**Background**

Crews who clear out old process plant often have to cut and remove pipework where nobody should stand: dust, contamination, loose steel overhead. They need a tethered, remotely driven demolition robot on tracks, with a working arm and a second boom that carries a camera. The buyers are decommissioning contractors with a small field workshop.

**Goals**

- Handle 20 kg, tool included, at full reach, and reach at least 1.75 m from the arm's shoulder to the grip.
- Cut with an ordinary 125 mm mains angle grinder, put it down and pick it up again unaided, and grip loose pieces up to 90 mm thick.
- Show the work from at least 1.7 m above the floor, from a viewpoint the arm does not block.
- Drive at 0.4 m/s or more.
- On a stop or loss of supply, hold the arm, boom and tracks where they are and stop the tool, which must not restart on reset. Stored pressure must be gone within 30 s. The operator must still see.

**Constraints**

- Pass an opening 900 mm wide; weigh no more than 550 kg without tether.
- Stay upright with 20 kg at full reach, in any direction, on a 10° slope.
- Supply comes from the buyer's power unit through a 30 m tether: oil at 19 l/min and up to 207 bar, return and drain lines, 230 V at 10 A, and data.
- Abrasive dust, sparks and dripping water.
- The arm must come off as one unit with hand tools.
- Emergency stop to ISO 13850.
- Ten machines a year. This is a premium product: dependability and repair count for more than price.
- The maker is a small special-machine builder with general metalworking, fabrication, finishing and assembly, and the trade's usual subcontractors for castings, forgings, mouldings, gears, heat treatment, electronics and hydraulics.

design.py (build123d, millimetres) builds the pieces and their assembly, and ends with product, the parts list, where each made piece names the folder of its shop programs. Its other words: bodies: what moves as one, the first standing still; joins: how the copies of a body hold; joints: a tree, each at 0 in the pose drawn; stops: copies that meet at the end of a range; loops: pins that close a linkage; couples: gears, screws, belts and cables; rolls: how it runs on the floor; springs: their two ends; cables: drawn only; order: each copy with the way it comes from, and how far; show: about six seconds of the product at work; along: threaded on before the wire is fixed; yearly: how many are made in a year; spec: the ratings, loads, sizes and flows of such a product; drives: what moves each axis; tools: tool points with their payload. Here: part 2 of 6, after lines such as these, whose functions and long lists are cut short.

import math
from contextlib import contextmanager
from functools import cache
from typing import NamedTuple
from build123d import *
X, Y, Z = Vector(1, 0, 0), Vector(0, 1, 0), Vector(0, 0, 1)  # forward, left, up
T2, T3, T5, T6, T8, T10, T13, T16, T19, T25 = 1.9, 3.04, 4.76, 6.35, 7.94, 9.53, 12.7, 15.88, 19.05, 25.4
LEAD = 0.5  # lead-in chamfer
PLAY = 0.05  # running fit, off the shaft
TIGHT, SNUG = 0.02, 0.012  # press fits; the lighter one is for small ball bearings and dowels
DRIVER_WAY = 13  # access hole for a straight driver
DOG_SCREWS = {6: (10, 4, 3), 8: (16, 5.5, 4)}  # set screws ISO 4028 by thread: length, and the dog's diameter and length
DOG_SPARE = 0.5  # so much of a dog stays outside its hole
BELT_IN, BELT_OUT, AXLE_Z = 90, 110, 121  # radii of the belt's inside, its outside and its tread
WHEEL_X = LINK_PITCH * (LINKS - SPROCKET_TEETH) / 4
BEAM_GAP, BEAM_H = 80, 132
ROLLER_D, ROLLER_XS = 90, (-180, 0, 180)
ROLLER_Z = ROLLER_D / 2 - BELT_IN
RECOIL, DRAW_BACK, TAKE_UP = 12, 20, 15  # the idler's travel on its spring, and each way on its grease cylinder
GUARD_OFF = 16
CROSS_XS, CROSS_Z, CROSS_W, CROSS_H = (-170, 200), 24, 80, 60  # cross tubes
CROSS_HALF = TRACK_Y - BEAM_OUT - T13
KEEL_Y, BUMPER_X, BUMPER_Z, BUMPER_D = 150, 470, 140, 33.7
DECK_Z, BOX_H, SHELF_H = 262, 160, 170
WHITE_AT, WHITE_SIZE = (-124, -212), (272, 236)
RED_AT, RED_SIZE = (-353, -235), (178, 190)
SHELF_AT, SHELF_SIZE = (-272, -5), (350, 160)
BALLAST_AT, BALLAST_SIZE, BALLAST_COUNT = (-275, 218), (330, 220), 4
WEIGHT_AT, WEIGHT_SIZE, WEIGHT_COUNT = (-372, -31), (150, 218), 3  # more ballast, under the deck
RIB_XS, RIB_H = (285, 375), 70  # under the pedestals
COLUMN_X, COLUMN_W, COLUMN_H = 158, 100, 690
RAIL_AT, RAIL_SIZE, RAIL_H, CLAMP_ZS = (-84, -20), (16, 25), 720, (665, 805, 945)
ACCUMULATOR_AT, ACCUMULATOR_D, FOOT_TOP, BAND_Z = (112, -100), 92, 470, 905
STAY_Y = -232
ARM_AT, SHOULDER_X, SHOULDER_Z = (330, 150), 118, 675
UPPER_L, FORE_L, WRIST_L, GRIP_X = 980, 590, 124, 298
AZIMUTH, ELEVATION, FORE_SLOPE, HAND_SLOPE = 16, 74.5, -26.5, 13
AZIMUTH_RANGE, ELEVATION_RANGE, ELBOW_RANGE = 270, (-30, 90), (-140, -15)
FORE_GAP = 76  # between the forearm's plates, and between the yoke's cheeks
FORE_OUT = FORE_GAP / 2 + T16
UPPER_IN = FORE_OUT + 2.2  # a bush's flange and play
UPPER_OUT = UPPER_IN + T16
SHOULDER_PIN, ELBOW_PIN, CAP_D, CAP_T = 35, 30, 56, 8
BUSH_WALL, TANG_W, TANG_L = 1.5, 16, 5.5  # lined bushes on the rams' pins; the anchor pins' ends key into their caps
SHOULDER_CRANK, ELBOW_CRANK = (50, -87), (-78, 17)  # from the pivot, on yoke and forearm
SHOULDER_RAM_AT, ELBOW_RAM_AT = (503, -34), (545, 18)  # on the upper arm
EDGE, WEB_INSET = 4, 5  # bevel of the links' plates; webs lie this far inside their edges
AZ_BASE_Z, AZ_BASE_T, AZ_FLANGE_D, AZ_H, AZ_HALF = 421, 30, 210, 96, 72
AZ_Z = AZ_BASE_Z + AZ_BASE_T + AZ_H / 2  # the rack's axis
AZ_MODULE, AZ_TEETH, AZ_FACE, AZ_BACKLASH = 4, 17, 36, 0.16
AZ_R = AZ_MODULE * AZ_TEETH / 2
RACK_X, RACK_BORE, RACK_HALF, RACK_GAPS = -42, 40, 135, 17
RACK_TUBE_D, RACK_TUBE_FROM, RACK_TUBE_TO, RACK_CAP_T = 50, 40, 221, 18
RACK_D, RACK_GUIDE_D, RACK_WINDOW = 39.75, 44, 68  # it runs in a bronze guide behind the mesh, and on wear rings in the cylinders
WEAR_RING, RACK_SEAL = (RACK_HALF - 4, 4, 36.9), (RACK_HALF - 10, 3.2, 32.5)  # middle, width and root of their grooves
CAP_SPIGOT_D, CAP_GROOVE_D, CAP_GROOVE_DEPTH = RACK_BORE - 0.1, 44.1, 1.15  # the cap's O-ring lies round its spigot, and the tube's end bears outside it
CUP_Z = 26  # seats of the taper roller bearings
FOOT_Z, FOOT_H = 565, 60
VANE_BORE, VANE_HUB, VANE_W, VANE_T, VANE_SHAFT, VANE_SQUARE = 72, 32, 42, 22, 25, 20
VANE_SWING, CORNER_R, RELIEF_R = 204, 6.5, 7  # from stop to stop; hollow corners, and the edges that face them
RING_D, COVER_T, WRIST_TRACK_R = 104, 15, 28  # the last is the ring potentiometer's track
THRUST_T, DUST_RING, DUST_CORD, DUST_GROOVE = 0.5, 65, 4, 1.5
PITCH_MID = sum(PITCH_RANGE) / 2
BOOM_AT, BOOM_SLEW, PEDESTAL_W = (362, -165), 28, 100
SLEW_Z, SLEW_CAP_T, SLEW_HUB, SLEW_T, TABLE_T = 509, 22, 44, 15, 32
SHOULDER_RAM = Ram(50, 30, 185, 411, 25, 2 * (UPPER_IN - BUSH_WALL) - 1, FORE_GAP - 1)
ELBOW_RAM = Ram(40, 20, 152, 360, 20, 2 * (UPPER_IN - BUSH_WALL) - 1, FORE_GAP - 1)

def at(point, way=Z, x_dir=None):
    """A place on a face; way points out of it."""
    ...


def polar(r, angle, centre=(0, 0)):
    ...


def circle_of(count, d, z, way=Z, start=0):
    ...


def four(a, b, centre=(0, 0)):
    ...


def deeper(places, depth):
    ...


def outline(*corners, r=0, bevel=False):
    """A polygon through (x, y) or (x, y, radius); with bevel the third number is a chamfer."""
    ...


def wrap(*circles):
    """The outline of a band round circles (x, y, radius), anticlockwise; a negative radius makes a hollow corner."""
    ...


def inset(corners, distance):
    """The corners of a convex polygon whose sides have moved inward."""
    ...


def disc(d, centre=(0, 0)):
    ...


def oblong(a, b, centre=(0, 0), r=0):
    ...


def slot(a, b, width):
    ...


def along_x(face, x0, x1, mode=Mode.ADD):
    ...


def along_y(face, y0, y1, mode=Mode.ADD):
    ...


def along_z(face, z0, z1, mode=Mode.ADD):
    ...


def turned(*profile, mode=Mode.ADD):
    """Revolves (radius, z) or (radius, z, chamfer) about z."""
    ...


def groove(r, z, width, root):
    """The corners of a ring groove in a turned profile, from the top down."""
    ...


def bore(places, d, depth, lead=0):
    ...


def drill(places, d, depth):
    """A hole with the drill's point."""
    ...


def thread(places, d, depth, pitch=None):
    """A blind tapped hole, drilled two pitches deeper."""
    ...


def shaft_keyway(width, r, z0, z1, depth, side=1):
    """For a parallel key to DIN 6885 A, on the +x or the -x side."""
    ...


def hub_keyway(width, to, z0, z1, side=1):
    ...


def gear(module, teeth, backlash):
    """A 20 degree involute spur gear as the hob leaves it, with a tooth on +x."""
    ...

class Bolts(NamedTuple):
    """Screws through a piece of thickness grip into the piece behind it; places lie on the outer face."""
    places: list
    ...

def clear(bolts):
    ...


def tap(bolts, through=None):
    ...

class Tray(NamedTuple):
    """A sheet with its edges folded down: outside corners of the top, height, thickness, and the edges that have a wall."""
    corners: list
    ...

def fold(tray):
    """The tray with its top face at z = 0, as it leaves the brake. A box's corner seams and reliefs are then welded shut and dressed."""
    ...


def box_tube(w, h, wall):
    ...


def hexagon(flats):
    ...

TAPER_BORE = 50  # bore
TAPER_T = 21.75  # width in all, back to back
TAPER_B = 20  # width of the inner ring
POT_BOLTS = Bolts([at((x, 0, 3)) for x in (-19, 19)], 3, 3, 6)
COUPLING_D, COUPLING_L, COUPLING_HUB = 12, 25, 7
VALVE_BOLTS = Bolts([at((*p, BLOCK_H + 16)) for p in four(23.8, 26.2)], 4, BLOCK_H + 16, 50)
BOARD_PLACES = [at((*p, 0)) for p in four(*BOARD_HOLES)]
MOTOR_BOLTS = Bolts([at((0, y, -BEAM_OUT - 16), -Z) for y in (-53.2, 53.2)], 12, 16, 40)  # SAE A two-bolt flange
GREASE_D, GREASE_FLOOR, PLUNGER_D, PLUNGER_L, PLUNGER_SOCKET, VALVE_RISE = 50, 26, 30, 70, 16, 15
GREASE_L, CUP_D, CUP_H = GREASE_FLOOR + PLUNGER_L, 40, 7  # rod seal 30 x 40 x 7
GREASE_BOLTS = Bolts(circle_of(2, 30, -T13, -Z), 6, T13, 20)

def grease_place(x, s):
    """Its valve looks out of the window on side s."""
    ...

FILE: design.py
def make_plunger_seal():
    """A U-cup before fitting, with its heel on z = 0."""
    inside, outside = PLUNGER_D / 2, CUP_D / 2
    with BuildPart() as seal:
        turned((inside + 0.1, 0), (outside - 0.1, 0), (outside - 0.2, 2.8), (outside + 0.3, 5.7), (outside - 0.6, CUP_H), (outside - 1.5, CUP_H), ((inside + outside) / 2, 3.8),
               (inside + 1.5, CUP_H), (inside + 0.6, CUP_H), (inside - 0.4, 5.7), (inside + 0.2, 2.8))
    return seal.part


def make_grease_valve():
    with BuildPart() as valve:
        along_z(disc(10), -7, 0)
        along_z(hexagon(13), 0, 14)
        turned((0, 14), (3.5, 14), (2.2, 18), (3.25, 20), (2, 23), (0, 23))  # nipple to DIN 71412
    return valve.part


GUARD_HOLES = [(250, 4), (335, 4)]
BEAM_POINTS = [(x + dx, ROLLER_Z) for x in (-83, 146) for dx in (-17, 17)]  # spare fixing points, closed by screws
FLANGE_HOLES = four(112, 36, (0, CROSS_Z))


def beam_plate(rear):
    """A side of the track frame, with a slot that clears the idler's screw heads."""
    h = BEAM_H / 2
    along_y(outline(*rear, (420, -h, 10), (440, -40, 10), (440, 40, 10), (420, h, 10)), -T10 / 2, T10 / 2)
    along_y(slot((WHEEL_X - DRAW_BACK, 0), (460, 0), 18), -T10 / 2, T10 / 2, Mode.SUBTRACT)
    bore([at((x, T10 / 2, ROLLER_Z), Y) for x in ROLLER_XS], 11, T10)


def make_outer_beam_plate():
    with BuildPart() as plate:
        beam_plate([(-282, BEAM_H / 2, 8), (-260, 0, 110), (-282, -BEAM_H / 2, 8)])
        bore([at((x, T10 / 2, z), Y) for x, z in GUARD_HOLES + BEAM_POINTS], 8, T10)
        along_y(oblong(320, 28, (30, 38), 10), -T10 / 2, T10 / 2, Mode.SUBTRACT)  # a grease gun or a socket reaches the grease valve here
    return plate.part


def make_inner_beam_plate():
    h = BEAM_H / 2
    with BuildPart() as plate:
        beam_plate([(-WHEEL_X + 60, h, 20), (-WHEEL_X + 40, 76, 20), (-WHEEL_X - 66, 76, 60), (-WHEEL_X - 66, -76, 60), (-WHEEL_X + 40, -76, 20), (-WHEEL_X + 60, -h, 20)])
        bore([at((-WHEEL_X, T10 / 2, 0), Y)], 83, T10)
        bore([at((-WHEEL_X, T10 / 2, place.position.Y), Y) for place in MOTOR_BOLTS.places], 13.5, T10)
        bore([at((x + dx, T10 / 2, z), Y) for x in CROSS_XS for dx, z in FLANGE_HOLES], 10, T10)
    return plate.part


def make_beam_top():
    with BuildPart() as top:
        along_z(oblong(520, BEAM_GAP, (10, 0)), BEAM_H / 2 - T10, BEAM_H / 2)
    return top.part


def make_spring_bulkhead():
    with BuildPart() as bulkhead:
        along_x(outline((-BEAM_GAP / 2, 0), (BEAM_GAP / 2, 0), (BEAM_GAP / 2, BEAM_H / 2 - T10), (-BEAM_GAP / 2, BEAM_H / 2 - T10)), -T13 / 2, T13 / 2)
        clear(GREASE_BOLTS.moved(grease_place(T13 / 2, 1)))
    return bulkhead.part


def make_rub_rail():
    with BuildPart() as rail:
        along_x(box_tube(20, 30, 2), -235, 205)
    return rail.part


def make_idler_guard():
    with BuildPart() as guard:
        along_y(outline((215, -58), (444, -58, 10), (444, 42), (416, 66), (215, 60), r=5), -T5 / 2, T5 / 2)
        bore([at((x, T5 / 2, z), Y) for x, z in GUARD_HOLES], 9, T5)
    return guard.part


def make_guard_spacer():
    with BuildPart() as spacer:
        turned((4.5, 0), (15, 0, LEAD), (15, GUARD_OFF, LEAD), (4.5, GUARD_OFF))
    return spacer.part


# ---------------------------------------------------------------- centre frame

def make_cross_tube():
    with BuildPart() as tube:
        along_y(box_tube(CROSS_W, CROSS_H, 4), -CROSS_HALF, CROSS_HALF)
    return tube.part


def make_cross_flange():
    with BuildPart() as flange:
        along_y(oblong(144, 72, (0, CROSS_Z), 6), -T13 / 2, T13 / 2)
        bore([at((x, T13 / 2, z), Y) for x, z in FLANGE_HOLES], 11, T13)
    return flange.part


def make_keel_plate():
    top = DECK_Z - T10
    with BuildPart() as keel:
        along_y(outline((-440, top), (-440, 215, 10), (-310, 190, 20), (-250, 98, 20), (BUMPER_X + 28, 108, 28), (BUMPER_X + 28, 170, 28), (415, top)), -T10 / 2, T10 / 2)
        for x in CROSS_XS:
            along_y(oblong(CROSS_W + 0.1, CROSS_H + 0.1, (x, AXLE_Z + CROSS_Z), 8), -T10 / 2, T10 / 2, Mode.SUBTRACT)
            bore([at((x + dx, T10 / 2, AXLE_Z + z), Y) for dx, z in FLANGE_HOLES], DRIVER_WAY, T10)  # for the flange screws' driver
        along_y(oblong(200, 80, (15, 175), 30), -T10 / 2, T10 / 2, Mode.SUBTRACT)
        along_y(disc(BUMPER_D + 0.1, (BUMPER_X, BUMPER_Z)), -T10 / 2, T10 / 2, Mode.SUBTRACT)
    return keel.part


def make_deck_rib():
    with BuildPart() as rib:
        along_x(oblong(2 * KEEL_Y - T10, RIB_H, (0, -T10 - RIB_H / 2)), -T10 / 2, T10 / 2)
    return rib.part


def make_bumper():
    with BuildPart() as tube:
        along_y(disc(BUMPER_D) - disc(BUMPER_D - 6.4), -226, 226)
    return tube.part


# What is screwed to the deck
WHITE_POSTS, RED_POSTS = four(222, 186), [(-66, 72), (66, -72)]
DECK_BOARDS = [Pos(WHITE_AT[0] + x, WHITE_AT[1] + y, T2) for x, y in ((-66, -43), (-66, 43), (62, 43))]
ENCLOSED = {"Power supply": ((-401, -243), (60, 125, 113)), "Safety relay": ((-357, -246), (23, 99, 114)), "Mains breaker": ((-286, -240), (18, 80, 75)),
            "Grinder contactor": ((-321, -250), (45, 75, 85)), "Video encoder": ((-75, -256), (80, 50, 30)), "Tilt sensor": ((-17, -242), (24, 36, 18))}  # place and size
RED_UNITS, WHITE_UNITS = list(ENCLOSED)[:4], list(ENCLOSED)[4:]
BALLAST_BOLTS = Bolts([at((x, 0, BALLAST_COUNT * T25)) for x in (-110, 110)], 8, BALLAST_COUNT * T25, 110)
WEIGHT_BOLTS = Bolts([at((x, -WEIGHT_AT[1], 0), -Z) for x in (-60, 60)], 8, WEIGHT_COUNT * T25, 90)
WEIGHT_PLACE = Pos(*WEIGHT_AT, -T10 - WEIGHT_COUNT * T25)
BUFFER_AT, BUFFER_SIZE, BUFFER_LEAD_Z = Pos(-48, 215), (100, 150, 60), 28  # the battery that keeps the picture alive
BUFFER_BOLTS = Bolts([at((x, y, 3)) for x in (-35, 35) for y in (-83, 83)], 5, 3, 12)
EARTH_SCREW = Bolts([Pos(-381, -169, T2)], 5, T2, 10)
FUSE_AT, FUSE_XS, FUSE_BOLTS = Pos(-320, -174, T2), (-11, 0, 11, 22), Bolts([at((x, 0, 3)) for x in (-34, 34)], 4, 3 + T2, 12)
FUSE_FEED, *FUSE_OUTLETS = (Pos(x, -9, 12) for x in (-22, *FUSE_XS))
SPARE_EYE_AT = Pos(152, -238)  # a lifting point, closed by a plug
EYE_AT = Pos(-420, 88)  # for the tether's strain rope
DECK_WAY, DECK_WAY_D = (-231, 20), 70  # for the track motors' hoses


def unit_bolts(name):
    return Bolts([at((0, s * (ENCLOSED[name][1][1] / 2 + 6), 3)) for s in (-1, 1)], 4, 3 + T2, 12)


def unit_place(name):
    return Pos(*ENCLOSED[name][0], T2)


def make_deck():
    half = [(-450, -335, 10), (25, -335, 10), (25, -250, 10), (165, -250, 20), (200, -228, 20), (430, -228, 25)]
    with BuildPart() as deck:
        along_z(outline(*half, *[(x, -y, r) for x, y, r in half[::-1]]), -T10, 0)
        bore([Pos(*DECK_WAY)], DECK_WAY_D, T10)
        bore([Pos(*ARM_AT)], 110, T10)  # the azimuth potentiometer is changed through it
        bore([EYE_AT, SPARE_EYE_AT], 10, T10)
        tap(EARTH_SCREW, T10)
        tap(FUSE_BOLTS.moved(FUSE_AT), T10)
        tap(WEIGHT_BOLTS.moved(WEIGHT_PLACE), T10)
        bore([board * place for board in DECK_BOARDS for place in BOARD_PLACES], 3, T2 + T10)
        tap(BALLAST_BOLTS.moved(Pos(*BALLAST_AT)), T10)
        tap(BUFFER_BOLTS.moved(BUFFER_AT), T10)
        for name in ENCLOSED:
            tap(unit_bolts(name).moved(unit_place(name)), T10)
        for _, place, bolts in SHELF_UNITS:
            bore(bolts.moved(Pos(*SHELF_AT, T3 - T10) * place).places, DRIVER_WAY, T10)
    return deck.part


def make_thread_plug():
    with BuildPart() as plug:
        turned((0, -8), (5, -8, LEAD), (5, 0), (9, 0), (9, 16, 2), (0, 16))
    return plug.part


def make_ballast_plate():
    with BuildPart() as plate:
        along_z(oblong(*BALLAST_SIZE, r=15), 0, T25)
        clear(BALLAST_BOLTS)
    return plate.part


def make_keel_weight():
    with BuildPart() as plate:
        along_z(oblong(*WEIGHT_SIZE, r=15), 0, T25)
        clear(WEIGHT_BOLTS)
    return plate.part


def make_buffer_battery():
    w, l, h = BUFFER_SIZE
    with BuildPart() as battery:
        along_z(oblong(w, l, r=6), 0, h)
        along_z(oblong(w - 10, l + 28, r=3), 0, 3)
        along_y(disc(18, (0, BUFFER_LEAD_Z)), -l / 2 - 12, -l / 2)  # its lead's gland
        clear(BUFFER_BOLTS)
    return battery.part


def make_enclosed(name):
    w, l, h = ENCLOSED[name][1]
    with BuildPart() as unit:
        along_z(oblong(w, l, r=2), 0, h)
        along_z(oblong(14, l + 22, r=3), 0, 3)
        for s in (-1, 1):
            along_z(oblong(w, 14, (0, s * (l / 2 - 7))), h - 14, h, Mode.SUBTRACT)  # terminal steps
        clear(unit_bolts(name))
    return unit.part


def make_fuse_block():
    with BuildPart() as block:
        along_z(oblong(78, 14, r=3), 0, 3)
        along_z(oblong(56, 28, r=2), 0, 12)  # terminal step
        along_z(oblong(56, 18, (0, 5), 2), 12, 24)
        for x in FUSE_XS:
            along_z(oblong(3.8, 11, (x, 5)), 24, 32)  # mini blade fuses, ISO 8820-3
        clear(FUSE_BOLTS)
    return block.part


def make_box_post():
    with BuildPart() as post:
        along_z(disc(14), T2, BOX_H - T2)
        thread([Pos(0, 0, BOX_H - T2)], 6, 13)
    return post.part


# Each box is a tub that the screws of its contents hold down on the deck, under a lid whose foam gasket presses on its rim.
GASKET_W, GASKET_T, GASKET_SHUT = 10, 5, 3.5
LID_OVER, TUB_UNDER, WHITE_SKIRT, RED_SKIRT = 1, 5, 30, 82
WHITE_TRAY, RED_TRAY = (Tray(inset(four(*size), TUB_UNDER), BOX_H - T2 - GASKET_SHUT, T2) for size in (WHITE_SIZE, RED_SIZE))
WHITE_LID, RED_LID = (Tray(inset(four(*size), -LID_OVER), skirt, T2) for size, skirt in ((WHITE_SIZE, WHITE_SKIRT), (RED_SIZE, RED_SKIRT)))
TUB = at((0, 0, -BOX_H), -Z, X)  # from the lid's top
SHELF_TRAY = Tray(four(*SHELF_SIZE), SHELF_H, T3, (1, 3))
WHITE_BOLTS, RED_BOLTS = (Bolts([at((*p, 0)) for p in posts], 6, T2, 12, head="ISO7380") for posts in (WHITE_POSTS, RED_POSTS))
WHITE_GLANDS = [at((WHITE_SIZE[0] / 2 - TUB_UNDER, -62, z), X) for z in (-47, -85, -123)]
WHITE_SOCKETS = [at((x, y, 0)) for x, y in ((-90, 78), (-62, 48), (-48, 86), (-20, 52), (-4, 88))]
ARM_SOCKETS, SMALL_SOCKETS = WHITE_SOCKETS[3:4], WHITE_SOCKETS[:3] + WHITE_SOCKETS[4:]
WHITE_INLETS = [at((x, WHITE_SIZE[1] / 2 - TUB_UNDER, z), Y) for x, z in ((60, -100), (92, -100), (76, -132))]
RED_GLANDS = [at((x, RED_SIZE[1] / 2 - TUB_UNDER, z), Y) for x, z in ((-35, -102), (-3, -102), (29, -102), (61, -102), (-19, -132))]
WHITE_VENT, RED_VENT = Pos(-20, -4), Pos(8, -62)


def tub(tray, centre, glands, units):
    fold(tray)
    from_deck = (Pos(*centre, BOX_H) * TUB).inverse()
    bore([TUB.inverse() * place for place in glands], 20.4, T2)
    for name in units:
        clear(unit_bolts(name).moved(from_deck * unit_place(name)))
    return from_deck


def make_white_box():
    with BuildPart() as box:
        from_deck = tub(WHITE_TRAY, WHITE_AT, WHITE_GLANDS + WHITE_INLETS, WHITE_UNITS)
        bore([from_deck * board * place for board in DECK_BOARDS for place in BOARD_PLACES], 3.4, T2)
    return box.part


def make_red_box():
    with BuildPart() as box:
        from_deck = tub(RED_TRAY, RED_AT, RED_GLANDS, RED_UNITS)
        clear(EARTH_SCREW.moved(from_deck))
        clear(FUSE_BOLTS.moved(from_deck * FUSE_AT))
    return box.part


def make_white_lid():
    with BuildPart() as lid:
        fold(WHITE_LID)
        clear(WHITE_BOLTS)
        bore(SMALL_SOCKETS + [WHITE_VENT], 20.4, T2)
        bore(ARM_SOCKETS, 25.4, T2)
    return lid.part


def make_red_lid():
    with BuildPart() as lid:
        fold(RED_LID)
        clear(RED_BOLTS)
        bore([RED_VENT], 20.4, T2)
    return lid.part


def make_gasket(tray, over):
    """A frame of foam tape along a tray's rim; over: how far it stands out past the wall."""
    with BuildPart() as gasket:
        along_z(outline(*inset(tray.corners, -over)) - outline(*inset(tray.corners, GASKET_W - over)), 0, GASKET_T)
    return gasket.part


# On the valve shelf; z = 0 is its top
INLET_AT, FILTER_AT, MANIFOLD_AT, STOP_AT = Pos(-135, -5), Pos(-58, -5), Pos(47, 5), Pos(146, -52)
INLET_W, INLET_H, MANIFOLD_H, LINE_Z = 70, 112, 64, 18
under_shelf = lambda points: Bolts([at((*p, -T3), -Z) for p in points], 8, T3, 16)
INLET_BOLTS, FILTER_BOLTS, MANIFOLD_BOLTS = under_shelf([(-3, -22), (-3, 22)]), under_shelf([(-18, 18), (18, -18)]), under_shelf(four(104, 84))
SHELF_UNITS = (("Inlet block", INLET_AT, INLET_BOLTS), ("Pressure filter", FILTER_AT, FILTER_BOLTS), ("Drive manifold", MANIFOLD_AT, MANIFOLD_BOLTS))
SANDWICH_H, GALLERY_Y = 40, 19  # the pressure gallery lies at -y, the return at +y
TRACK_FACES = [Pos(x, 0, MANIFOLD_H) for x in (-28, 28)]
TRACK_VALVES = deeper(TRACK_FACES, -SANDWICH_H)
TRACK_VALVE_BOLTS = Bolts([at((s * x, y, 40)) for x, y in ((15.5, -20.25), (16.25, 20.25)) for s in (-1, 1)], 5, 40 + SANDWICH_H, 90)  # ISO 4401 size 03 (NG6)
FEED_AT, WORK_WAYS = (10.4, 1.25), ((-7.55, -20, 34), (9.95, 0, 52))  # its port P, with T opposite; A and B, with the x and z at which they leave
SHELF_WAYS, SHELF_WAY_D = [at((s * SHELF_SIZE[0] / 2, 35, -95), X * s) for s in (-1, 1)], 60  # for cables
INLET_PORTS = [at((-INLET_W / 2, 0, z), -X) for z in (LINE_Z, 78)]  # pressure and return, from the tether
INLET_OUTLETS = [at((x, INLET_W / 2, z), Y) for x, z in ((15, LINE_Z), (0, 78))]
SENSOR_AT = at((-17, INLET_W / 2, LINE_Z), Y)
FILTER_PORTS = [at((0, s * 28, LINE_Z), Y * s) for s in (1, -1)]
CHECK_VALVE_L = 32
MANIFOLD_INLETS = [at((x, s * 52, LINE_Z), Y * s) for x, s in ((-33, -1), (-20, 1))]
MANIFOLD_OUTLETS = [at((62, s * GALLERY_Y, LINE_Z), X) for s in (-1, 1)]
TRACK_PORTS = [at((face.position.X + x, 52, z), Y) for face in TRACK_FACES for _, x, z in WORK_WAYS]


def make_valve_shelf():
    with BuildPart() as shelf:
        fold(SHELF_TRAY)
        for _, place, bolts in SHELF_UNITS:
            clear(bolts.moved(place))
        bore([STOP_AT], 22.4, T3)
        bore(SHELF_WAYS, SHELF_WAY_D, T3)
    return shelf.part


def make_inlet_block():
    """Pressure and return from the tether; the dump valve in its top joins them when the stop circuit opens."""
    with BuildPart() as block:
        along_z(oblong(INLET_W, INLET_W, r=6), 0, INLET_H)
        tap(INLET_BOLTS)
        thread(INLET_PORTS + INLET_OUTLETS, 16, 12, 1.5)
        bore(INLET_PORTS[:1], 10, INLET_W / 2 + 21)
        bore(INLET_PORTS[1:] + INLET_OUTLETS, 10, INLET_W / 2)
        thread([Pos(0, 0, INLET_H)], 20, 15, 1.5)
        drill([Pos(0, 0, INLET_H)], 18.5, 44)  # return oil flows round the cartridge
        bore([Pos(0, 0, INLET_H)], 13, INLET_H - LINE_Z + 7)
        thread([SENSOR_AT], 12, 12, 1.5)
        bore([SENSOR_AT], 5, INLET_W / 2)
    return block.part


def make_dump_valve():
    with BuildPart() as valve:
        turned((0, -70), (6.45, -70), (6.45, -12), (10, -12), (10, 0), (0, 0))
        along_z(hexagon(27), 0, 12)
        along_z(disc(24), 12, 50)
        along_y(outline((-50, 36), (8, 46), (30, 70), (52, 78), (48, 100), (-56, 80), r=7), -22, 22)  # coil and plug
    return valve.part


def make_oil_sensor():
    with BuildPart() as sensor:
        along_z(disc(12), -9, 0)
        along_z(hexagon(19), 0, 8)
        turned((0, 8), (9, 8), (9, 40, 1), (6, 40), (6, 52), (0, 52))
    return sensor.part


def make_pressure_filter():
    with BuildPart() as unit:
        along_z(oblong(56, 56, r=8), 0, 50)
        turned((0, 50), (26, 50), (26, 128, 9), (0, 128))
        along_z(hexagon(22), 128, 138)
        bore(deeper(FILTER_BOLTS.places, T3), 8, FILTER_BOLTS.depth)
        bore(FILTER_PORTS, 16, 12)
        bore(FILTER_PORTS[:1], 10, 56)
    return unit.part


def make_check_valve():
    """In the filter's outlet: no oil can run back through the element"""
    with BuildPart() as valve:
        along_z(disc(16), -10, 0)
        along_z(hexagon(22), 0, CHECK_VALVE_L)
        bore([Pos(0, 0, CHECK_VALVE_L)], 10, CHECK_VALVE_L + 10)
    return valve.part


def make_drive_manifold():
    def from_face(start, end):
        slant = Vector(*start, MANIFOLD_H) - Vector(end)
        drill([face * at((*start, 0), slant) * Pos(0, 0, 3) for face in TRACK_FACES], 6, slant.length + 6)

    with BuildPart() as block:
        along_z(oblong(124, 104, r=6), 0, MANIFOLD_H)
        tap(MANIFOLD_BOLTS)
        tap(TRACK_VALVE_BOLTS.moved(*TRACK_VALVES))
        thread(MANIFOLD_INLETS + MANIFOLD_OUTLETS, 14, 12, 1.5)  # pressure and return run on to the arm
        bore(MANIFOLD_INLETS, 8, 52 - GALLERY_Y)
        bore(MANIFOLD_OUTLETS, 11, 105)
        for s in (-1, 1):
            from_face((-s * FEED_AT[0], FEED_AT[1]), (-s * FEED_AT[0], s * GALLERY_Y, LINE_Z))
        thread(TRACK_PORTS, 12, 12, 1.5)
        for k, (y, x, z) in enumerate(WORK_WAYS):
            from_face((0, y), (x, y, z))
            bore(TRACK_PORTS[k::2], 5, 52 - y)
    return block.part


def make_reducing_valve():
    """Under each track valve"""
    with BuildPart() as valve:
        along_z(oblong(46, 66, r=3), 0, SANDWICH_H)
        along_y(Pos(0, SANDWICH_H / 2) * hexagon(24), 33, 48)
        along_y(disc(16, (0, SANDWICH_H / 2)), 48, 80)  # capped adjuster
        clear(TRACK_VALVE_BOLTS)
    return valve.part


def make_track_valve():
    with BuildPart() as valve:
        along_z(oblong(46, 62, r=3), 0, 40)
        along_z(oblong(20, 62, r=3), 40, 50)
        along_y(disc(44, (0, 25)), 31, 86)
        along_y(disc(44, (0, 25)), -86, -31)
        for y in (-58, 58):
            along_z(oblong(28, 28, (0, y), 3), 40, 76)  # plugs
        clear(TRACK_VALVE_BOLTS)
    return valve.part


def make_stop_button():
    with BuildPart() as button:
        turned((0, -45), (10.5, -45), (10.5, -14), (11, -14), (11, 0), (15, 0), (15, 10, 2), (10, 10), (10, 22), (20, 22, 1), (20, 42, 5), (0, 42))
    return button.part


# ---------------------------------------------------------------- column, accumulator and pedestals; z = 0 is the deck

COLUMN_VALVE = Pos(0, 0, COLUMN_H + T10)
FOOT_Y = -COLUMN_W / 2 - 84
FOOT_BOLTS = Bolts([at((x - COLUMN_X, FOOT_Y, z - DECK_Z), -Y) for x, z in ((150, 380), (141, 322))], 6, 84, 30, sink=62)
GAUGE_AT = at((152 - COLUMN_X, FOOT_Y, 432 - DECK_Z), -Y)
ACCUMULATOR_PLACE = Pos(ACCUMULATOR_AT[0] - COLUMN_X, ACCUMULATOR_AT[1], FOOT_TOP - DECK_Z)
FOOT_PORT = at((20, ACCUMULATOR_AT[1], GAUGE_AT.position.Z), X)
SAFETY_AT, SAFETY_W, SAFETY_H, SAFETY_T = at((0, COLUMN_W / 2, 800 - DECK_Z), Y, X), 70, 90, 45  # on the column's left side
SAFETY_BOLTS = Bolts([at((0, y, SAFETY_T)) for y in (-33, 33)], 8, SAFETY_T, 45, sink=9)
SAFETY_PORTS = [at((SAFETY_W / 2, y, 22), X) for y in (-30, 0, 30)]  # pressure line, return line, accumulator
SAFETY_PLUG = at((-65, 62, 22), Y)
CLAMP_BOLTS = Bolts([at((-RAIL_SIZE[0] / 2 - 32, 0, z - DECK_Z), -X) for z in CLAMP_ZS], 8, 32, 45)


def make_column():
    with BuildPart() as column:
        along_z(box_tube(COLUMN_W, COLUMN_W, 6), 0, COLUMN_H)
        tap(FOOT_BOLTS, 6)
        tap(SAFETY_BOLTS.moved(SAFETY_AT), 6)
    return column.part


def make_column_cap():
    with BuildPart() as cap:
        along_z(oblong(COLUMN_W, COLUMN_W, r=12), COLUMN_H, COLUMN_H + T10)
        tap(VALVE_BOLTS.moved(COLUMN_VALVE), T10)
    return cap.part


def make_accumulator_band():
    """Ties the stay to the column and steadies the accumulator."""
    x, y, face = ACCUMULATOR_PLACE.position.X, ACCUMULATOR_AT[1], -COLUMN_W / 2
    with BuildPart() as band:
        along_z(outline((10, face), (-38, face), (-38, face + 10, 2), (x - 58, face + 10, 45), (-150, STAY_Y + 30, 20), (-150, STAY_Y), (-112, STAY_Y), (-95, y - 62, 20), (10, y - 62, 50))
                - oblong(COLUMN_W + 0.6, COLUMN_W, r=11), BAND_Z - DECK_Z, BAND_Z - DECK_Z + T10)
        bore([Pos(x, y, BAND_Z - DECK_Z + T10)], ACCUMULATOR_D + 1, T10)
    return band.part


def make_stay():
    with BuildPart() as stay:
        along_y(outline((72, 0), (138, 0), (106, 200, 200), (56, 505, 200), (54, 695, 100), (98, 817, 8), (34, 814, 8), (0, 695, 100), (-6, 503, 200), (44, 190, 200)), STAY_Y - T8, STAY_Y)
    return stay.part


def make_reflector():
    with BuildPart() as reflector:
        along_y(outline((0, 512), (42, 512), (46, 692), (5, 692), r=3), STAY_Y - T8 - 3, STAY_Y - T8)
    return reflector.part


def make_accumulator_foot():
    top = FOOT_TOP - DECK_Z
    with BuildPart() as foot:
        along_y(outline((-56, 4), (-22, 4), (20, 115, 30), (20, top), (-94, top), (-90, 150, 30), r=3), FOOT_Y, -COLUMN_W / 2)
        clear(FOOT_BOLTS)
        thread([ACCUMULATOR_PLACE], 20, 18, 1.5)
        bore([ACCUMULATOR_PLACE], 10, top - GAUGE_AT.position.Z + 5)
        thread([GAUGE_AT], 12, 12, 1.5)
        bore([GAUGE_AT], 5, ACCUMULATOR_AT[1] - FOOT_Y)
        thread([FOOT_PORT], 12, 12, 1.5)
        bore([FOOT_PORT], 8, 20 - ACCUMULATOR_PLACE.position.X)
    return foot.part


def make_accumulator():
    r = ACCUMULATOR_D / 2
    with BuildPart() as shell:
        turned((0, -15), (10, -15), (10, 0), (r, 0, 5), (r, 500, 5), (14, 500), (14, 522, 2), (9, 522), (9, 545, 2), (0, 545))  # oil port to gas valve
    return shell.part


def make_safety_block():
    """With 24 V it joins the accumulator to the pressure line. Without, it vents that line to the return, and the accumulator bleeds down through an orifice."""
    back, coil_x = -SAFETY_W / 2, SAFETY_PLUG.position.X
    with BuildPart() as block:
        along_z(oblong(SAFETY_W, SAFETY_H, r=3), 0, SAFETY_T)
        along_x(disc(36, (18, 22)), coil_x - 28, back)  # solenoid
        along_y(oblong(28, 28, (coil_x, 22), 3), 18, SAFETY_PLUG.position.Y)  # its plug
        along_x(Pos(-24, 22) * hexagon(22), back - 36, back)  # sealed relief valve
        bore(SAFETY_PORTS, 12, 12)
        clear(SAFETY_BOLTS)
    return block.part


def make_pressure_gauge():
    with BuildPart() as gauge:
        along_z(disc(12), -9, 0)
        along_z(hexagon(14), 0, 12)
        turned((0, 12), (29, 12, 3), (29, 34), (31.5, 34), (31.5, 40, 1), (27, 40), (27, 36), (3, 36), (3, 38), (0, 38))
    return gauge.part


def make_hose_rail():
    with BuildPart() as rail:
        along_z(oblong(*RAIL_SIZE), 0, RAIL_H)
        tap(CLAMP_BOLTS, RAIL_SIZE[0])
    return rail.part


def make_hose_clamp():
    """Twin pipe clamp to DIN 3015-3, with its bolt along z."""
    with BuildPart() as clamp:
        along_x(oblong(66, 32, (0, -16), 6) - disc(18, (-19, -16)) - disc(18, (19, -16)), -16, 16)
        bore([Pos()], 9, 32)
    return clamp.part


def make_gusset():
    with BuildPart() as gusset:
        along_y(outline((160, 0), (395, 0), (362, 112, 40), (328, 176, 10), (204, 154, 10)), -T6 / 2, T6 / 2)
    return gusset.part


def make_boom_pedestal():
    with BuildPart() as tube:
        along_z(box_tube(PEDESTAL_W, PEDESTAL_W, 5), 0, SLEW_Z - SLEW_CAP_T - DECK_Z)
    return tube.part


ARM_PEDESTAL_D = 139.7
PEDESTAL_WAY = at((-ARM_PEDESTAL_D / 2, 0, 60), -X)
ARM_BOLTS = Bolts([Pos(*polar(91, s * a), AZ_BASE_T) for a in (38, 64, 86, 165) for s in (-1, 1)], 12, AZ_BASE_T, 45)  # where a driver passes housing and rack
ARM_DOWELS = circle_of(2, 180, 0, -Z)


def make_arm_pedestal():
    with BuildPart() as tube:
        along_z(disc(ARM_PEDESTAL_D) - disc(ARM_PEDESTAL_D - 10), 0, AZ_BASE_Z - T16 - DECK_Z)
        bore([PEDESTAL_WAY], 20, 8)
    return tube.part


def make_arm_flange():
    with BuildPart() as flange:
        along_z(disc(AZ_FLANGE_D) - disc(100), -T16, 0)
        tap(ARM_BOLTS, T16)
        bore(deeper(ARM_DOWELS, -T16), 10, T16)
    return flange.part


# ---------------------------------------------------------------- azimuth drive: origin on its axis, level with the rack

AZ_BOTTOM = -AZ_H / 2 - AZ_BASE_T
AZ_BASE_BOLTS = Bolts([at((*p, AZ_BOTTOM), -Z) for p in four(92, 92)], 10, AZ_BASE_T, 35, sink=11)
AZ_COVER_T = 14
AZ_COVER_BOLTS = Bolts(circle_of(4, 106, AZ_H / 2 + AZ_COVER_T, start=45), 6, AZ_COVER_T, 20, sink=6.5)
AZ_POT = at((0, 0, AZ_BOTTOM), -Z, Y)
AZ_DOWELS = [(10, -58), (10, 58)]
AZ_VALVE = at((62, 0, 0), X, Y)
RACK_ENDS = [at((RACK_X, s * RACK_TUBE_TO, 0), Y * s, X) for s in (-1, 1)]
TIE_BOLTS = Bolts([at((*p, RACK_CAP_T)) for p in four(46, 46)], 8, RACK_TUBE_TO + RACK_CAP_T - AZ_HALF, 180)
SHAFT_TOP, SHAFT_BOTTOM = FOOT_Z + FOOT_H - 1 - AZ_Z, 1 - CUP_Z - TAPER_T
RETAINER_T = 10
RETAINER_BOLTS = Bolts(circle_of(3, 30, RETAINER_T, start=90), 8, RETAINER_T + 1, 25)
RETAINERS = [Pos(0, 0, SHAFT_TOP + 1), at((0, 0, SHAFT_BOTTOM - 1), -Z, X)]
FOOT_KEY_Z, FOOT_KEY_L = FOOT_Z + 1 - AZ_Z, 56  # two keys, on opposite sides


def make_azimuth_base():
    top, r = -AZ_H / 2, AZ_FLANGE_D / 2
    with BuildPart() as base:
        turned((4, AZ_BOTTOM), (r, AZ_BOTTOM, 1), (r, top, 3), (40, top, LEAD), (40, AZ_BOTTOM + 9), (4, AZ_BOTTOM + 9))
        clear(AZ_BASE_BOLTS)
        clear(ARM_BOLTS.moved(Pos(0, 0, AZ_BOTTOM)))
        bore([Pos(0, 0, AZ_BOTTOM) * place for place in ARM_DOWELS], 10, 14)
        bore([Pos(*p, top) for p in AZ_DOWELS], 10, 13)
        tap(POT_BOLTS.moved(AZ_POT))
        bore([at((33, 0, AZ_BOTTOM), -Z)], 4.5, 9)  # weep hole
    return base.part


def make_azimuth_housing():
    with BuildPart() as housing:
        along_z(outline((-78, -AZ_HALF), (62, -AZ_HALF, 12), (62, AZ_HALF, 12), (-78, AZ_HALF), r=4), -AZ_H / 2, AZ_H / 2)
        bore([Pos(0, 0, AZ_H / 2)], 80, AZ_H)
        bore([at((0, 0, s * AZ_H / 2), Z * s) for s in (-1, 1)], 90 - TIGHT, AZ_H / 2 - CUP_Z, LEAD)
        bore([at((*p, -AZ_H / 2), -Z) for p in AZ_DOWELS], 10, 13)
        mouths = deeper(RACK_ENDS, RACK_TUBE_TO - AZ_HALF)
        bore(mouths[:1], RACK_GUIDE_D, 2 * AZ_HALF)
        bore(mouths, RACK_TUBE_D, AZ_HALF - RACK_TUBE_FROM, LEAD)
        for bolts in (AZ_BASE_BOLTS, AZ_COVER_BOLTS, TIE_BOLTS.moved(*RACK_ENDS), VALVE_BOLTS.moved(AZ_VALVE)):
            tap(bolts)
    return housing.part


def make_azimuth_cover():
    low, top = AZ_H / 2, AZ_H / 2 + AZ_COVER_T
    with BuildPart() as cover:
        turned((35, low), (42, low), (42, low - 3), (44.95, low - 3, LEAD), (44.95, low), (61, low, LEAD), (61, top, 1), (40, top, LEAD), (40, top - 8), (35, top - 8))
        clear(AZ_COVER_BOLTS)
    return cover.part


def make_azimuth_pinion():
    seat, tight, free = CUP_Z + TAPER_T - TAPER_B, (TAPER_BORE + TIGHT) / 2, (TAPER_BORE - PLAY) / 2
    with BuildPart() as shaft:
        turned((0, SHAFT_BOTTOM), (tight, SHAFT_BOTTOM, 1), (tight, -seat + 1), (28, -seat + 1), (28, seat), (tight, seat), (tight, CUP_Z + TAPER_T - 1),
               (free, CUP_Z + TAPER_T - 1), (free, SHAFT_TOP, 1), (0, SHAFT_TOP))
        along_z(gear(AZ_MODULE, AZ_TEETH, AZ_BACKLASH), -AZ_FACE / 2, AZ_FACE / 2)
        for side in (-1, 1):
            shaft_keyway(14, 25, FOOT_KEY_Z, FOOT_KEY_Z + FOOT_KEY_L, 5.5, side)
        tap(RETAINER_BOLTS.moved(*RETAINERS))
    return shaft.part


def make_seal_sleeve():
    with BuildPart() as sleeve:
        turned((25, CUP_Z + TAPER_T, LEAD), (30, CUP_Z + TAPER_T, LEAD), (30, FOOT_Z - AZ_Z, 1), (25, FOOT_Z - AZ_Z, LEAD))
    return sleeve.part


def make_shaft_retainer():
    with BuildPart() as retainer:
        turned((3, 0), (32, 0, LEAD), (32, RETAINER_T, 1), (7, RETAINER_T), (7, 20, LEAD), (3, 20))
        clear(RETAINER_BOLTS._replace(grip=RETAINER_T))
    return retainer.part

def make_rack_piston():
    """Along z, with its teeth toward +x."""
    r, line, pitch = RACK_D / 2, -RACK_X - AZ_R, math.pi * AZ_MODULE
    half = [(0, RACK_HALF), (r, RACK_HALF, 1), *groove(r, *WEAR_RING), *groove(r, *RACK_SEAL)]
    gap = lambda x: (pitch / 2 + AZ_BACKLASH) / 2 + (x - line) * math.tan(math.radians(20))
    root, top = line - 1.25 * AZ_MODULE, line + AZ_MODULE
    with BuildPart() as rack:
        turned(*half, *[(p[0], -p[1], *p[2:]) for p in half[::-1]])
        along_y(oblong(20, 2 * RACK_HALF - 40, (top + 10, 0)), -r, r, Mode.SUBTRACT)
        for k in range(RACK_GAPS):
            z = (k - RACK_GAPS // 2) * pitch
            along_y(outline((root, z - gap(root)), (top, z - gap(top)), (top, z + gap(top)), (root, z + gap(root))), -r, r, Mode.SUBTRACT)
    return rack.part


def make_rack_guide():
    """Bears the teeth's 9.5 kN of side load right behind the mesh, at 3 MPa; the pinion reaches through its window."""
    inside, r, half = (RACK_D + PLAY) / 2, (RACK_GUIDE_D + PLAY) / 2, RACK_TUBE_FROM - 0.2
    with BuildPart() as guide:
        turned((inside, -half, LEAD), (r, -half, LEAD), (r, half, LEAD), (inside, half, LEAD))
        along_y(oblong(RACK_GUIDE_D, RACK_WINDOW, (RACK_GUIDE_D / 2, 0)), -RACK_GUIDE_D, RACK_GUIDE_D, Mode.SUBTRACT)
    return guide.part


def make_rack_cylinder():
    length, r = RACK_TUBE_TO - RACK_TUBE_FROM, (RACK_TUBE_D - PLAY) / 2
    with BuildPart() as tube:
        turned((RACK_BORE / 2, 0, LEAD), (r, 0, LEAD), (r, -length, LEAD), (RACK_BORE / 2, -length, LEAD))
    return tube.part


def make_rack_cap():
    spigot = RACK_TUBE_TO - RACK_HALF - AZ_R * math.radians(AZIMUTH_RANGE / 2) - 0.3
    with BuildPart() as cap:
        along_z(oblong(62, 62, r=8), 0, RACK_CAP_T)
        along_z(disc(CAP_SPIGOT_D), -round(spigot, 1), 0)
        along_z(disc(CAP_GROOVE_D) - disc(CAP_SPIGOT_D), 0, CAP_GROOVE_DEPTH, Mode.SUBTRACT)  # for the O-ring
        clear(TIE_BOLTS._replace(grip=RACK_CAP_T))
        thread([Pos(0, 0, RACK_CAP_T)], 10, 9, 1)
        bore([Pos(0, 0, RACK_CAP_T)], 5, 30)
    return cap.part


# ---------------------------------------------------------------- shoulder yoke: origin on the azimuth axis, level with the shoulder

FOOT_MID = FOOT_Z + FOOT_H / 2 - SHOULDER_Z
CHEEK_HOLES, CHEEK_DOWELS = four(94, 32, (0, FOOT_MID)), [(-30, FOOT_MID), (30, FOOT_MID)]
LUG_AT = (SHOULDER_X + SHOULDER_CRANK[0], SHOULDER_CRANK[1])
cheek_bolts = lambda s: Bolts([at((x, s * FORE_OUT, z), Y * s) for x, z in CHEEK_HOLES], 12, T16, 35)


def set_screw_place(centre, radius, angle, y):
    """In a plate's edge, pointing at a pin."""
    x, z = polar(radius, angle, centre)
    return at((x, y, z), Vector(x - centre[0], 0, z - centre[1]))


def set_screw_hole(centre, edge, angle, pin, y):
    bore([set_screw_place(centre, edge, angle, y)], 8, edge - pin / 4)
    if edge > pin / 2 + 30:
        bore([set_screw_place(centre, edge, angle, y)], 9, edge - pin / 2 - 18)


YOKE_SET_SCREWS = [((SHOULDER_X, 0), 42, 30, SHOULDER_PIN), (LUG_AT, 30, -20, SHOULDER_RAM.pin)]  # centre, edge, direction, pin


def make_yoke_foot():
    low = FOOT_Z - SHOULDER_Z
    with BuildPart() as foot:
        along_z(oblong(124, FORE_GAP), low, low + FOOT_H)
        bore([Pos(0, 0, low + FOOT_H)], TAPER_BORE, FOOT_H, LEAD)
        for s in (-1, 1):
            hub_keyway(14, 28.8, low, low + FOOT_H, s)
            tap(cheek_bolts(s))
            bore([at((x, s * FORE_GAP / 2, z), Y * s) for x, z in CHEEK_DOWELS], 10, 12.5)
    return foot.part


def make_yoke_cheek():
    low = FOOT_Z - SHOULDER_Z
    with BuildPart() as cheek:
        along_y(wrap((-56, low + 6, 6), (80, low - 60, -60), (*LUG_AT, 30), (SHOULDER_X, 0, 42), (-50, low + FOOT_H - 8, 12)), -T16 / 2, T16 / 2)
        face = lambda points: [at((x, T16 / 2, z), Y) for x, z in points]
        bore(face(CHEEK_HOLES), 13.5, T16)
        bore(face(CHEEK_DOWELS), 10, T16)
        for centre, edge, angle, pin in YOKE_SET_SCREWS:
            bore(face([centre]), pin, T16, LEAD)
            set_screw_hole(centre, edge, angle, pin, 0)
    return cheek.part


def dog_screws(centre, angle, pin, y, d=8):
    """One in each cheek, with its dog on the floor of a hole in the pin."""
    length, _, dog_l = DOG_SCREWS[d]
    return Bolts([set_screw_place(centre, (pin - PLAY) / 2 + DOG_SPARE + length - dog_l, angle, s * y) for s in (-1, 1)], d, 0, length, head="ISO4028")


def pivot_pin(d, gap=FORE_GAP, cheek=T16, screw=8, sensor=False):
    """The dogs of two set screws stand in its holes, so that it can neither turn nor walk; a screwdriver in its slot lines them up."""
    r, half, (_, dog_d, dog_l) = (d - PLAY) / 2, (UPPER_OUT if sensor else gap / 2 + cheek) - 0.3, DOG_SCREWS[screw]
    with BuildPart() as pin:
        turned((0, -half), (r, -half, 1), (r, half, 1), (0, half))
        bore([at((r, 0, s * (gap + cheek) / 2), X) for s in (-1, 1)], dog_d + 0.1, dog_l - DOG_SPARE)
        along_z(oblong(d, 3.5), -half, 2 - half, Mode.SUBTRACT)
        if sensor:
            bore([Pos(0, 0, half)], COUPLING_D + 1, 11)  # room round the coupling's bellows
            bore([Pos(0, 0, half)], COUPLING_D, 20)
    return pin.part


def anchor_pin(d):
    """The flats on its ends stand in the caps' slots and keep it from turning."""
    r, shoulder, end = (d - PLAY) / 2, UPPER_OUT - 0.1, UPPER_OUT + TANG_L
    with BuildPart() as pin:
        turned((0, -end), (r, -end, 1), (r, end, 1), (0, end))
        for s in (-1, 1):
            along_z(disc(2 * d) - oblong(d + 1, TANG_W), *sorted((s * shoulder, s * end)), Mode.SUBTRACT)
    return pin.part


def make_shoulder_pin():
    return pivot_pin(SHOULDER_PIN, sensor=True)


def make_elbow_pin():
    return pivot_pin(ELBOW_PIN, sensor=True)


def make_shoulder_ram_pin():
    return anchor_pin(SHOULDER_RAM.pin)


def make_elbow_ram_pin():
    return anchor_pin(ELBOW_RAM.pin)


def make_shoulder_crank_pin():
    return pivot_pin(SHOULDER_RAM.pin)


def make_elbow_crank_pin():
    return pivot_pin(ELBOW_RAM.pin)


# ---------------------------------------------------------------- upper arm and forearm: origin on the first pivot, x toward the next

class Web(NamedTuple):
    """A spacer plate between a link's sides: it follows the edge from a toward b, starting skip after a."""
    piece: str
    a: tuple
    b: tuple
    skip: float
    length: float

    def place(self):
        way = Vector(self.b[0] - self.a[0], 0, self.b[1] - self.a[1]).normalized()
        inward = way.cross(Y)
        return at(Vector(self.a[0], 0, self.a[1]) + way * (self.skip + self.length / 2) + inward * (WEB_INSET + T13 / 2), inward, way)


def web_bolts(length, half, s):
    count = UPPER_WEB_SCREWS if length == UPPER_WEB_L else 3 if length > 200 else 2
    return Bolts([at(((length - 40) * (k / (count - 1) - 0.5), s * (half + T16), 0), Y * s) for k in range(count)], 6, T16, 20, sink=6.5)


def web_dowel(length, half, s):
    """Between its screws. Dowels keep the bores of a link's sides in line, and share the shear when it is twisted."""
    return at(((length - 40) / 4 if length > 200 else 0, s * half, 0), Y * s)


def side_dowels(webs, half, s):
    return [w.place() * web_dowel(w.length, half, s) for w in webs]


def web(length, half, dowelled=True):
    with BuildPart() as plate:
        along_z(oblong(length, 2 * half), -T13 / 2, T13 / 2)
        for s in (-1, 1):
            tap(web_bolts(length, half, s))
            if dowelled:
                bore([web_dowel(length, half, s)], 6, 10)
    return plate.part


def recess(face, s, out, depth):
    along_y(face, *sorted((s * out, s * (out - depth))), Mode.SUBTRACT)


def bevel_outside(part, s):
    chamfer(part.faces().sort_by(Axis.Y)[-1 if s > 0 else 0].outer_wire().edges(), EDGE)


UPPER_CORNERS = [(-52, -48, 46), (150, -78, 200), (265, -83, 300), (553, -67, 300), (UPPER_L + 66, -64, 63), (UPPER_L + 66, 66, 63), (280, 105, 120), (-52, 40, 40)]
UPPER_WEB_L, UPPER_WEB_SCREWS = 185, 4  # screws along each edge
UPPER_WEBS = [Web("Upper arm web", UPPER_CORNERS[a], UPPER_CORNERS[b], skip, UPPER_WEB_L) for a, b, skip in ((3, 4, 25), (5, 6, 365), (5, 6, 572), (6, 7, 14))]
UPPER_DOWELLED = UPPER_WEBS[:2] + UPPER_WEBS[3:]  # the pair that closes the box, and the one at the shoulder
UPPER_SPACERS, RECESS, ELBOW_BOSS = [(165, 10), (268, 10), (371, 10)], 5, 100
UPPER_PANELS = [[(112, -52), (190, -58), (272, 76), (186, 60)], [(201, -58), (300, -58), (384, 76), (284, 80)], [(311, -58), (402, -52), (482, 71), (396, 76)],
                [(600, -42), (890, -40), (890, 48), (600, 64)]]
UPPER_CAPS = [(0, 0), (UPPER_L, 0), SHOULDER_RAM_AT, ELBOW_RAM_AT]
UPPER_VALVES = [at((x, UPPER_IN, 50), -Y, X) for x in (325, 425)]
CAP_BOLTS = Bolts(circle_of(4, 47, CAP_T, start=45), 4, CAP_T, 16, head="ISO7380")
cap_places = lambda s: [at((x, s * UPPER_OUT, z), Y * s, X) for x, z in UPPER_CAPS]
spacer_bolts = lambda s: Bolts([at((x, s * (UPPER_OUT - RECESS), z), Y * s) for x, z in UPPER_SPACERS], 8, T16 - RECESS, 25, head="ISO7380")


def upper_arm_side(s):
    with BuildPart() as side:
        along_y(outline(*UPPER_CORNERS), *sorted((s * UPPER_IN, s * UPPER_OUT)))
        bevel_outside(side, s)
        for panel in UPPER_PANELS:
            recess(outline(*panel, r=7), s, UPPER_OUT, RECESS)
        recess(disc(ELBOW_BOSS + 8, (UPPER_L, 0)) - disc(ELBOW_BOSS, (UPPER_L, 0)), s, UPPER_OUT, 1)
        for place, d in zip(cap_places(s), (SHOULDER_PIN + 4, ELBOW_PIN + 4, SHOULDER_RAM.pin + 2 * BUSH_WALL, ELBOW_RAM.pin + 2 * BUSH_WALL)):
            bore([place], d, T16, LEAD)
        tap(CAP_BOLTS.moved(*cap_places(s)), T16)
        clear(web_bolts(UPPER_WEB_L, UPPER_IN, s).moved(*[w.place() for w in UPPER_WEBS]))
        bore(deeper(side_dowels(UPPER_DOWELLED, UPPER_IN, s), -T16), 6, T16)
        clear(spacer_bolts(s))
        if s > 0:
            tap(VALVE_BOLTS.moved(*UPPER_VALVES), T16)
    return side.part


def make_upper_arm_left():
    return upper_arm_side(1)


def make_upper_arm_right():
    return upper_arm_side(-1)


def make_upper_arm_web():
    return web(UPPER_WEB_L, UPPER_IN)


def spacer(half, grip, length):
    with BuildPart() as bar:
        turned((0, -half), (9.98, -half, LEAD), (9.98, half, LEAD), (0, half))
        tap(Bolts([at((0, 0, s * (half + grip)), Z * s) for s in (-1, 1)], 8, grip, length))
    return bar.part


def make_upper_arm_spacer():
    return spacer(UPPER_IN, T16 - RECESS, 25)


def make_pivot_cap():
    """One cap serves all pins: its slot keys an anchor pin, and a hexagon key reaches a sensor's coupling through its rim."""
    r = COUPLING_D / 2 + 1
    with BuildPart() as cap:
        turned((r, 0), (CAP_D / 2, 0), (CAP_D / 2, CAP_T, LEAD), (r, CAP_T, 1))
        along_z(oblong(SHOULDER_RAM.pin + 3, TANG_W + 0.1, r=3.3), 0, TANG_L + 0.3, Mode.SUBTRACT)
        bore([at((0, CAP_D / 2, CAP_T / 2), Y)], 3.4, CAP_D / 2 - TANG_W / 2)
        clear(CAP_BOLTS)
        tap(POT_BOLTS.moved(Pos(0, 0, CAP_T)), CAP_T)
    return cap.part


FORE_TOP = [(487, 90), (233, 155), (151, 162), (-11, 76)]
FORE_BELLY = [(185, 20), (445, -38)]
FORE_WEB_L = {"Forearm long web": 245, "Forearm short web": 150, "Forearm crown web": 66}
FORE_WEBS = [Web(name, a, b, skip, FORE_WEB_L[name]) for name, a, b, skip in (
    ("Forearm long web", *FORE_TOP[:2], 10), ("Forearm long web", *FORE_BELLY, 12), ("Forearm crown web", *FORE_TOP[1:3], 7), ("Forearm short web", *FORE_TOP[2:], 10))]
FORE_SET_SCREWS = [((0, 0), 80, 130, ELBOW_PIN), (ELBOW_CRANK, 26, 180, ELBOW_RAM.pin)]
FORE_EAR, EAR_R = (-11, 90), 15  # its spacer keeps the hoses in over the elbow
FORE_DOWELLED, FORE_SPACERS = FORE_WEBS[:2], [(79, 7), (103, 16), FORE_EAR]
fore_spacer_bolts = lambda s: Bolts([at((x, s * FORE_OUT, z), Y * s) for x, z in FORE_SPACERS], 8, T16, 25, sink=RECESS, head="ISO7380")
VALVE_STEP = Vector(66, 0, -16)  # staggered, so that the hose ends of neighbours pass each other
FORE_VALVES = [at(Vector(246, FORE_GAP / 2, 79) + VALVE_STEP * k, -Y, Z) for k in range(4)]
FORE_PANEL, PANEL_RIM = [(206, 35), (462, -22), (486, 70), (224, 137)], 10  # ribbed; on the right it is a cover over the valves
FORE_RIBS = [(0, 0), (0.14, 0.23), (0.35, 0.44), (0.55, 0.63), (0.78, 0.86), (1, 1)]  # along the panel's lower and upper edge


def across_panel(margin, low, high):
    a, b, c, d = (Vector(*p) for p in inset(FORE_PANEL, margin))
    return a + (b - a) * low, d + (c - d) * high


def panel_pockets(s):
    ribs = [across_panel(PANEL_RIM, *shares) for shares in FORE_RIBS]
    for (a, b), (c, d) in zip(ribs, ribs[1:]):
        recess(outline((a.X + 3, a.Y), (c.X - 3, c.Y), (d.X - 3, d.Y), (b.X + 3, b.Y), r=5), s, FORE_OUT, 3)


PANEL_BOLTS = Bolts([at((p.X, -FORE_OUT, p.Y), -Y) for k in range(4) for p in across_panel(PANEL_RIM / 2, k / 3, k / 3)], 4, T6, 12, head="ISO7380")
PITCH_SQUARE = HAND_SLOPE - FORE_SLOPE + PITCH_MID  # the pitch vane points straight back from this direction
PITCH_WIPER = at((FORE_L - WRIST_TRACK_R, FORE_GAP / 2 - 1.5, 0), Y)


def square_socket(centre, angle):
    """For a vane shaft's end."""
    return Pos(*centre) * Rot(0, 0, angle) * oblong(VANE_SQUARE, VANE_SQUARE, r=3.3)


def forearm_side(s):
    inside, outside = sorted((s * FORE_GAP / 2, s * FORE_OUT))
    ear = Pos(*FORE_EAR) * Rot(0, 0, 26) * wrap((0, 0, EAR_R), (-24, -4, -8), (-30, -17, 4), (30, -17, 4), (24, -4, -8))
    with BuildPart() as side:
        along_y(outline((0, 0), (60, -28), (*FORE_BELLY[0], 80), (*FORE_BELLY[1], 80), (FORE_L, -40), (FORE_L, 40), *[(*p, 30) for p in FORE_TOP], ELBOW_CRANK)
                + wrap((*ELBOW_CRANK, 26), (0, 0, 45), (150, 60, 40), (20, 62, 27)) + wrap((FORE_L, 0, 55), (482, 58, 32), (450, -4, 35)) + ear, inside, outside)
        if s > 0:
            panel_pockets(s)
            recess(slot((207, 42), (223, 132), 4), s, FORE_OUT, 2)
        else:
            recess(outline(*inset(FORE_PANEL, -0.5), r=6.5), s, FORE_OUT, T6)
            recess(outline(*inset(FORE_PANEL, PANEL_RIM), r=7), s, FORE_OUT, T16)
        for ends in (((2, 78), (198, 38)), ((472, -26), (497, 70))):
            recess(slot(*ends, 4), s, FORE_OUT, 2)
        recess(disc(88, (FORE_L, 0)), s, FORE_OUT, 3)
        along_y(square_socket((FORE_L, 0), PITCH_SQUARE), inside, outside, Mode.SUBTRACT)
        for centre, edge, angle, pin in FORE_SET_SCREWS:
            bore([at((centre[0], s * FORE_OUT, centre[1]), Y * s)], pin, T16, LEAD)
            set_screw_hole(centre, edge, angle, pin, (inside + outside) / 2)
        for w in FORE_WEBS:
            clear(web_bolts(w.length, FORE_GAP / 2, s).moved(w.place()))
        bore(deeper(side_dowels(FORE_DOWELLED, FORE_GAP / 2, s), -T16), 6, T16)
        bore(fore_spacer_bolts(s).places, 15, RECESS)
        clear(fore_spacer_bolts(s))
        if s > 0:
            tap(VALVE_BOLTS.moved(*FORE_VALVES), T16)
            bore(deeper([PITCH_WIPER], -T16 - 1.5), 6, T16)
        else:
            tap(PANEL_BOLTS, T16 - T6)
    return side.part


def make_forearm_left():
    return forearm_side(1)


def make_forearm_right():
    return forearm_side(-1)


def make_forearm_cover():
    with BuildPart() as cover:
        along_y(outline(*FORE_PANEL, r=6), -FORE_OUT, T6 - FORE_OUT)
        panel_pockets(-1)
        clear(PANEL_BOLTS)
    return cover.part


def make_forearm_spacer():
    return spacer(FORE_GAP / 2, T16 - RECESS, 25)


def make_forearm_long_web():
    return web(FORE_WEB_L["Forearm long web"], FORE_GAP / 2)


def make_forearm_short_web():
    return web(FORE_WEB_L["Forearm short web"], FORE_GAP / 2, False)


def make_forearm_crown_web():
    return web(FORE_WEB_L["Forearm crown web"], FORE_GAP / 2, False)


# ---------------------------------------------------------------- wrist: each actuator has its axis on z and its abutment toward +x

ACTUATORS = [at((0, 0, 0), Y, X), at((WRIST_L, 0, 0), Z, -X)]  # pitch and yaw, in the wrist body
COVERS = [at((0, 0, s * VANE_W / 2), Z * s, X) for s in (1, -1)]
COVER_CIRCLE, COVER_ANGLES = 88, (0, *range(45, 330, 30))  # screws stand close round the chamber, and one between the abutment's oil ways
COVER_BOLTS = Bolts([at((*polar(COVER_CIRCLE / 2, a), COVER_T)) for a in COVER_ANGLES], 6, COVER_T, 20, sink=6.5)
COVER_DOWELS = circle_of(2, COVER_CIRCLE, 0, start=90)
PITCH_PORTS = [at((*polar(RING_D / 2 - 1, a), 0), Vector(*polar(1, a)), Z) for a in (-60, 60)]  # on flats, for their sealing rings
YAW_PORTS = [at((61, 9 * s, s * VANE_W / 2), Z * s) for s in (-1, 1)]  # under and on top of the neck, which the hand never sweeps
YAW_WAY_Z, SCALLOP_AT, SCALLOP = (-12, 8), 24, 1  # a slanted drilling joins each to a scallop in the abutment, which the vane can't cover
TAIL_ANGLE = -15  # the potentiometer's lead dives under the dust ring here, and is potted in
TAIL_IN, TAIL_OUT = Pos(*polar(WRIST_TRACK_R, TAIL_ANGLE), COVER_T), at((*polar(RING_D / 2, TAIL_ANGLE), 10), Vector(*polar(1, TAIL_ANGLE)))
COVER_BOSS = (FORE_GAP - VANE_W) / 2 - THRUST_T - PLAY
SQUARE_FROM, SQUARE_TO = FORE_GAP / 2 - 0.2, FORE_GAP / 2 + 12.5  # the shaft floats endwise: thrust washers carry the fork


def on_flank(s, along, depth=0):
    return (Rot(0, 0, s * (180 - VANE_SWING / 2)) * Pos(along, -s * (VANE_T / 2 + depth))).position


def vane_chamber():
    """The abutment's flanks are the end stops: the vane lands flat on them."""
    flank = lambda s: [on_flank(s, x) for x in (0, VANE_BORE)]
    corners = lambda sketch, d: [v for v in sketch.vertices() if abs(math.hypot(v.X, v.Y) - d / 2) < 0.01 and abs(v.Y) > 1]
    with BuildSketch() as abutment:
        add(outline(*[(p.X, p.Y) for p in flank(-1)], (VANE_BORE, 0), *[(p.X, p.Y) for p in flank(1)[::-1]]))
        Circle(VANE_HUB / 2, mode=Mode.SUBTRACT)
        fillet(corners(abutment, VANE_HUB), RELIEF_R)
    with BuildSketch() as chamber:
        Circle(VANE_BORE / 2)
        add(abutment.face(), mode=Mode.SUBTRACT)
        fillet(corners(chamber, VANE_BORE), CORNER_R)
    return chamber.face()
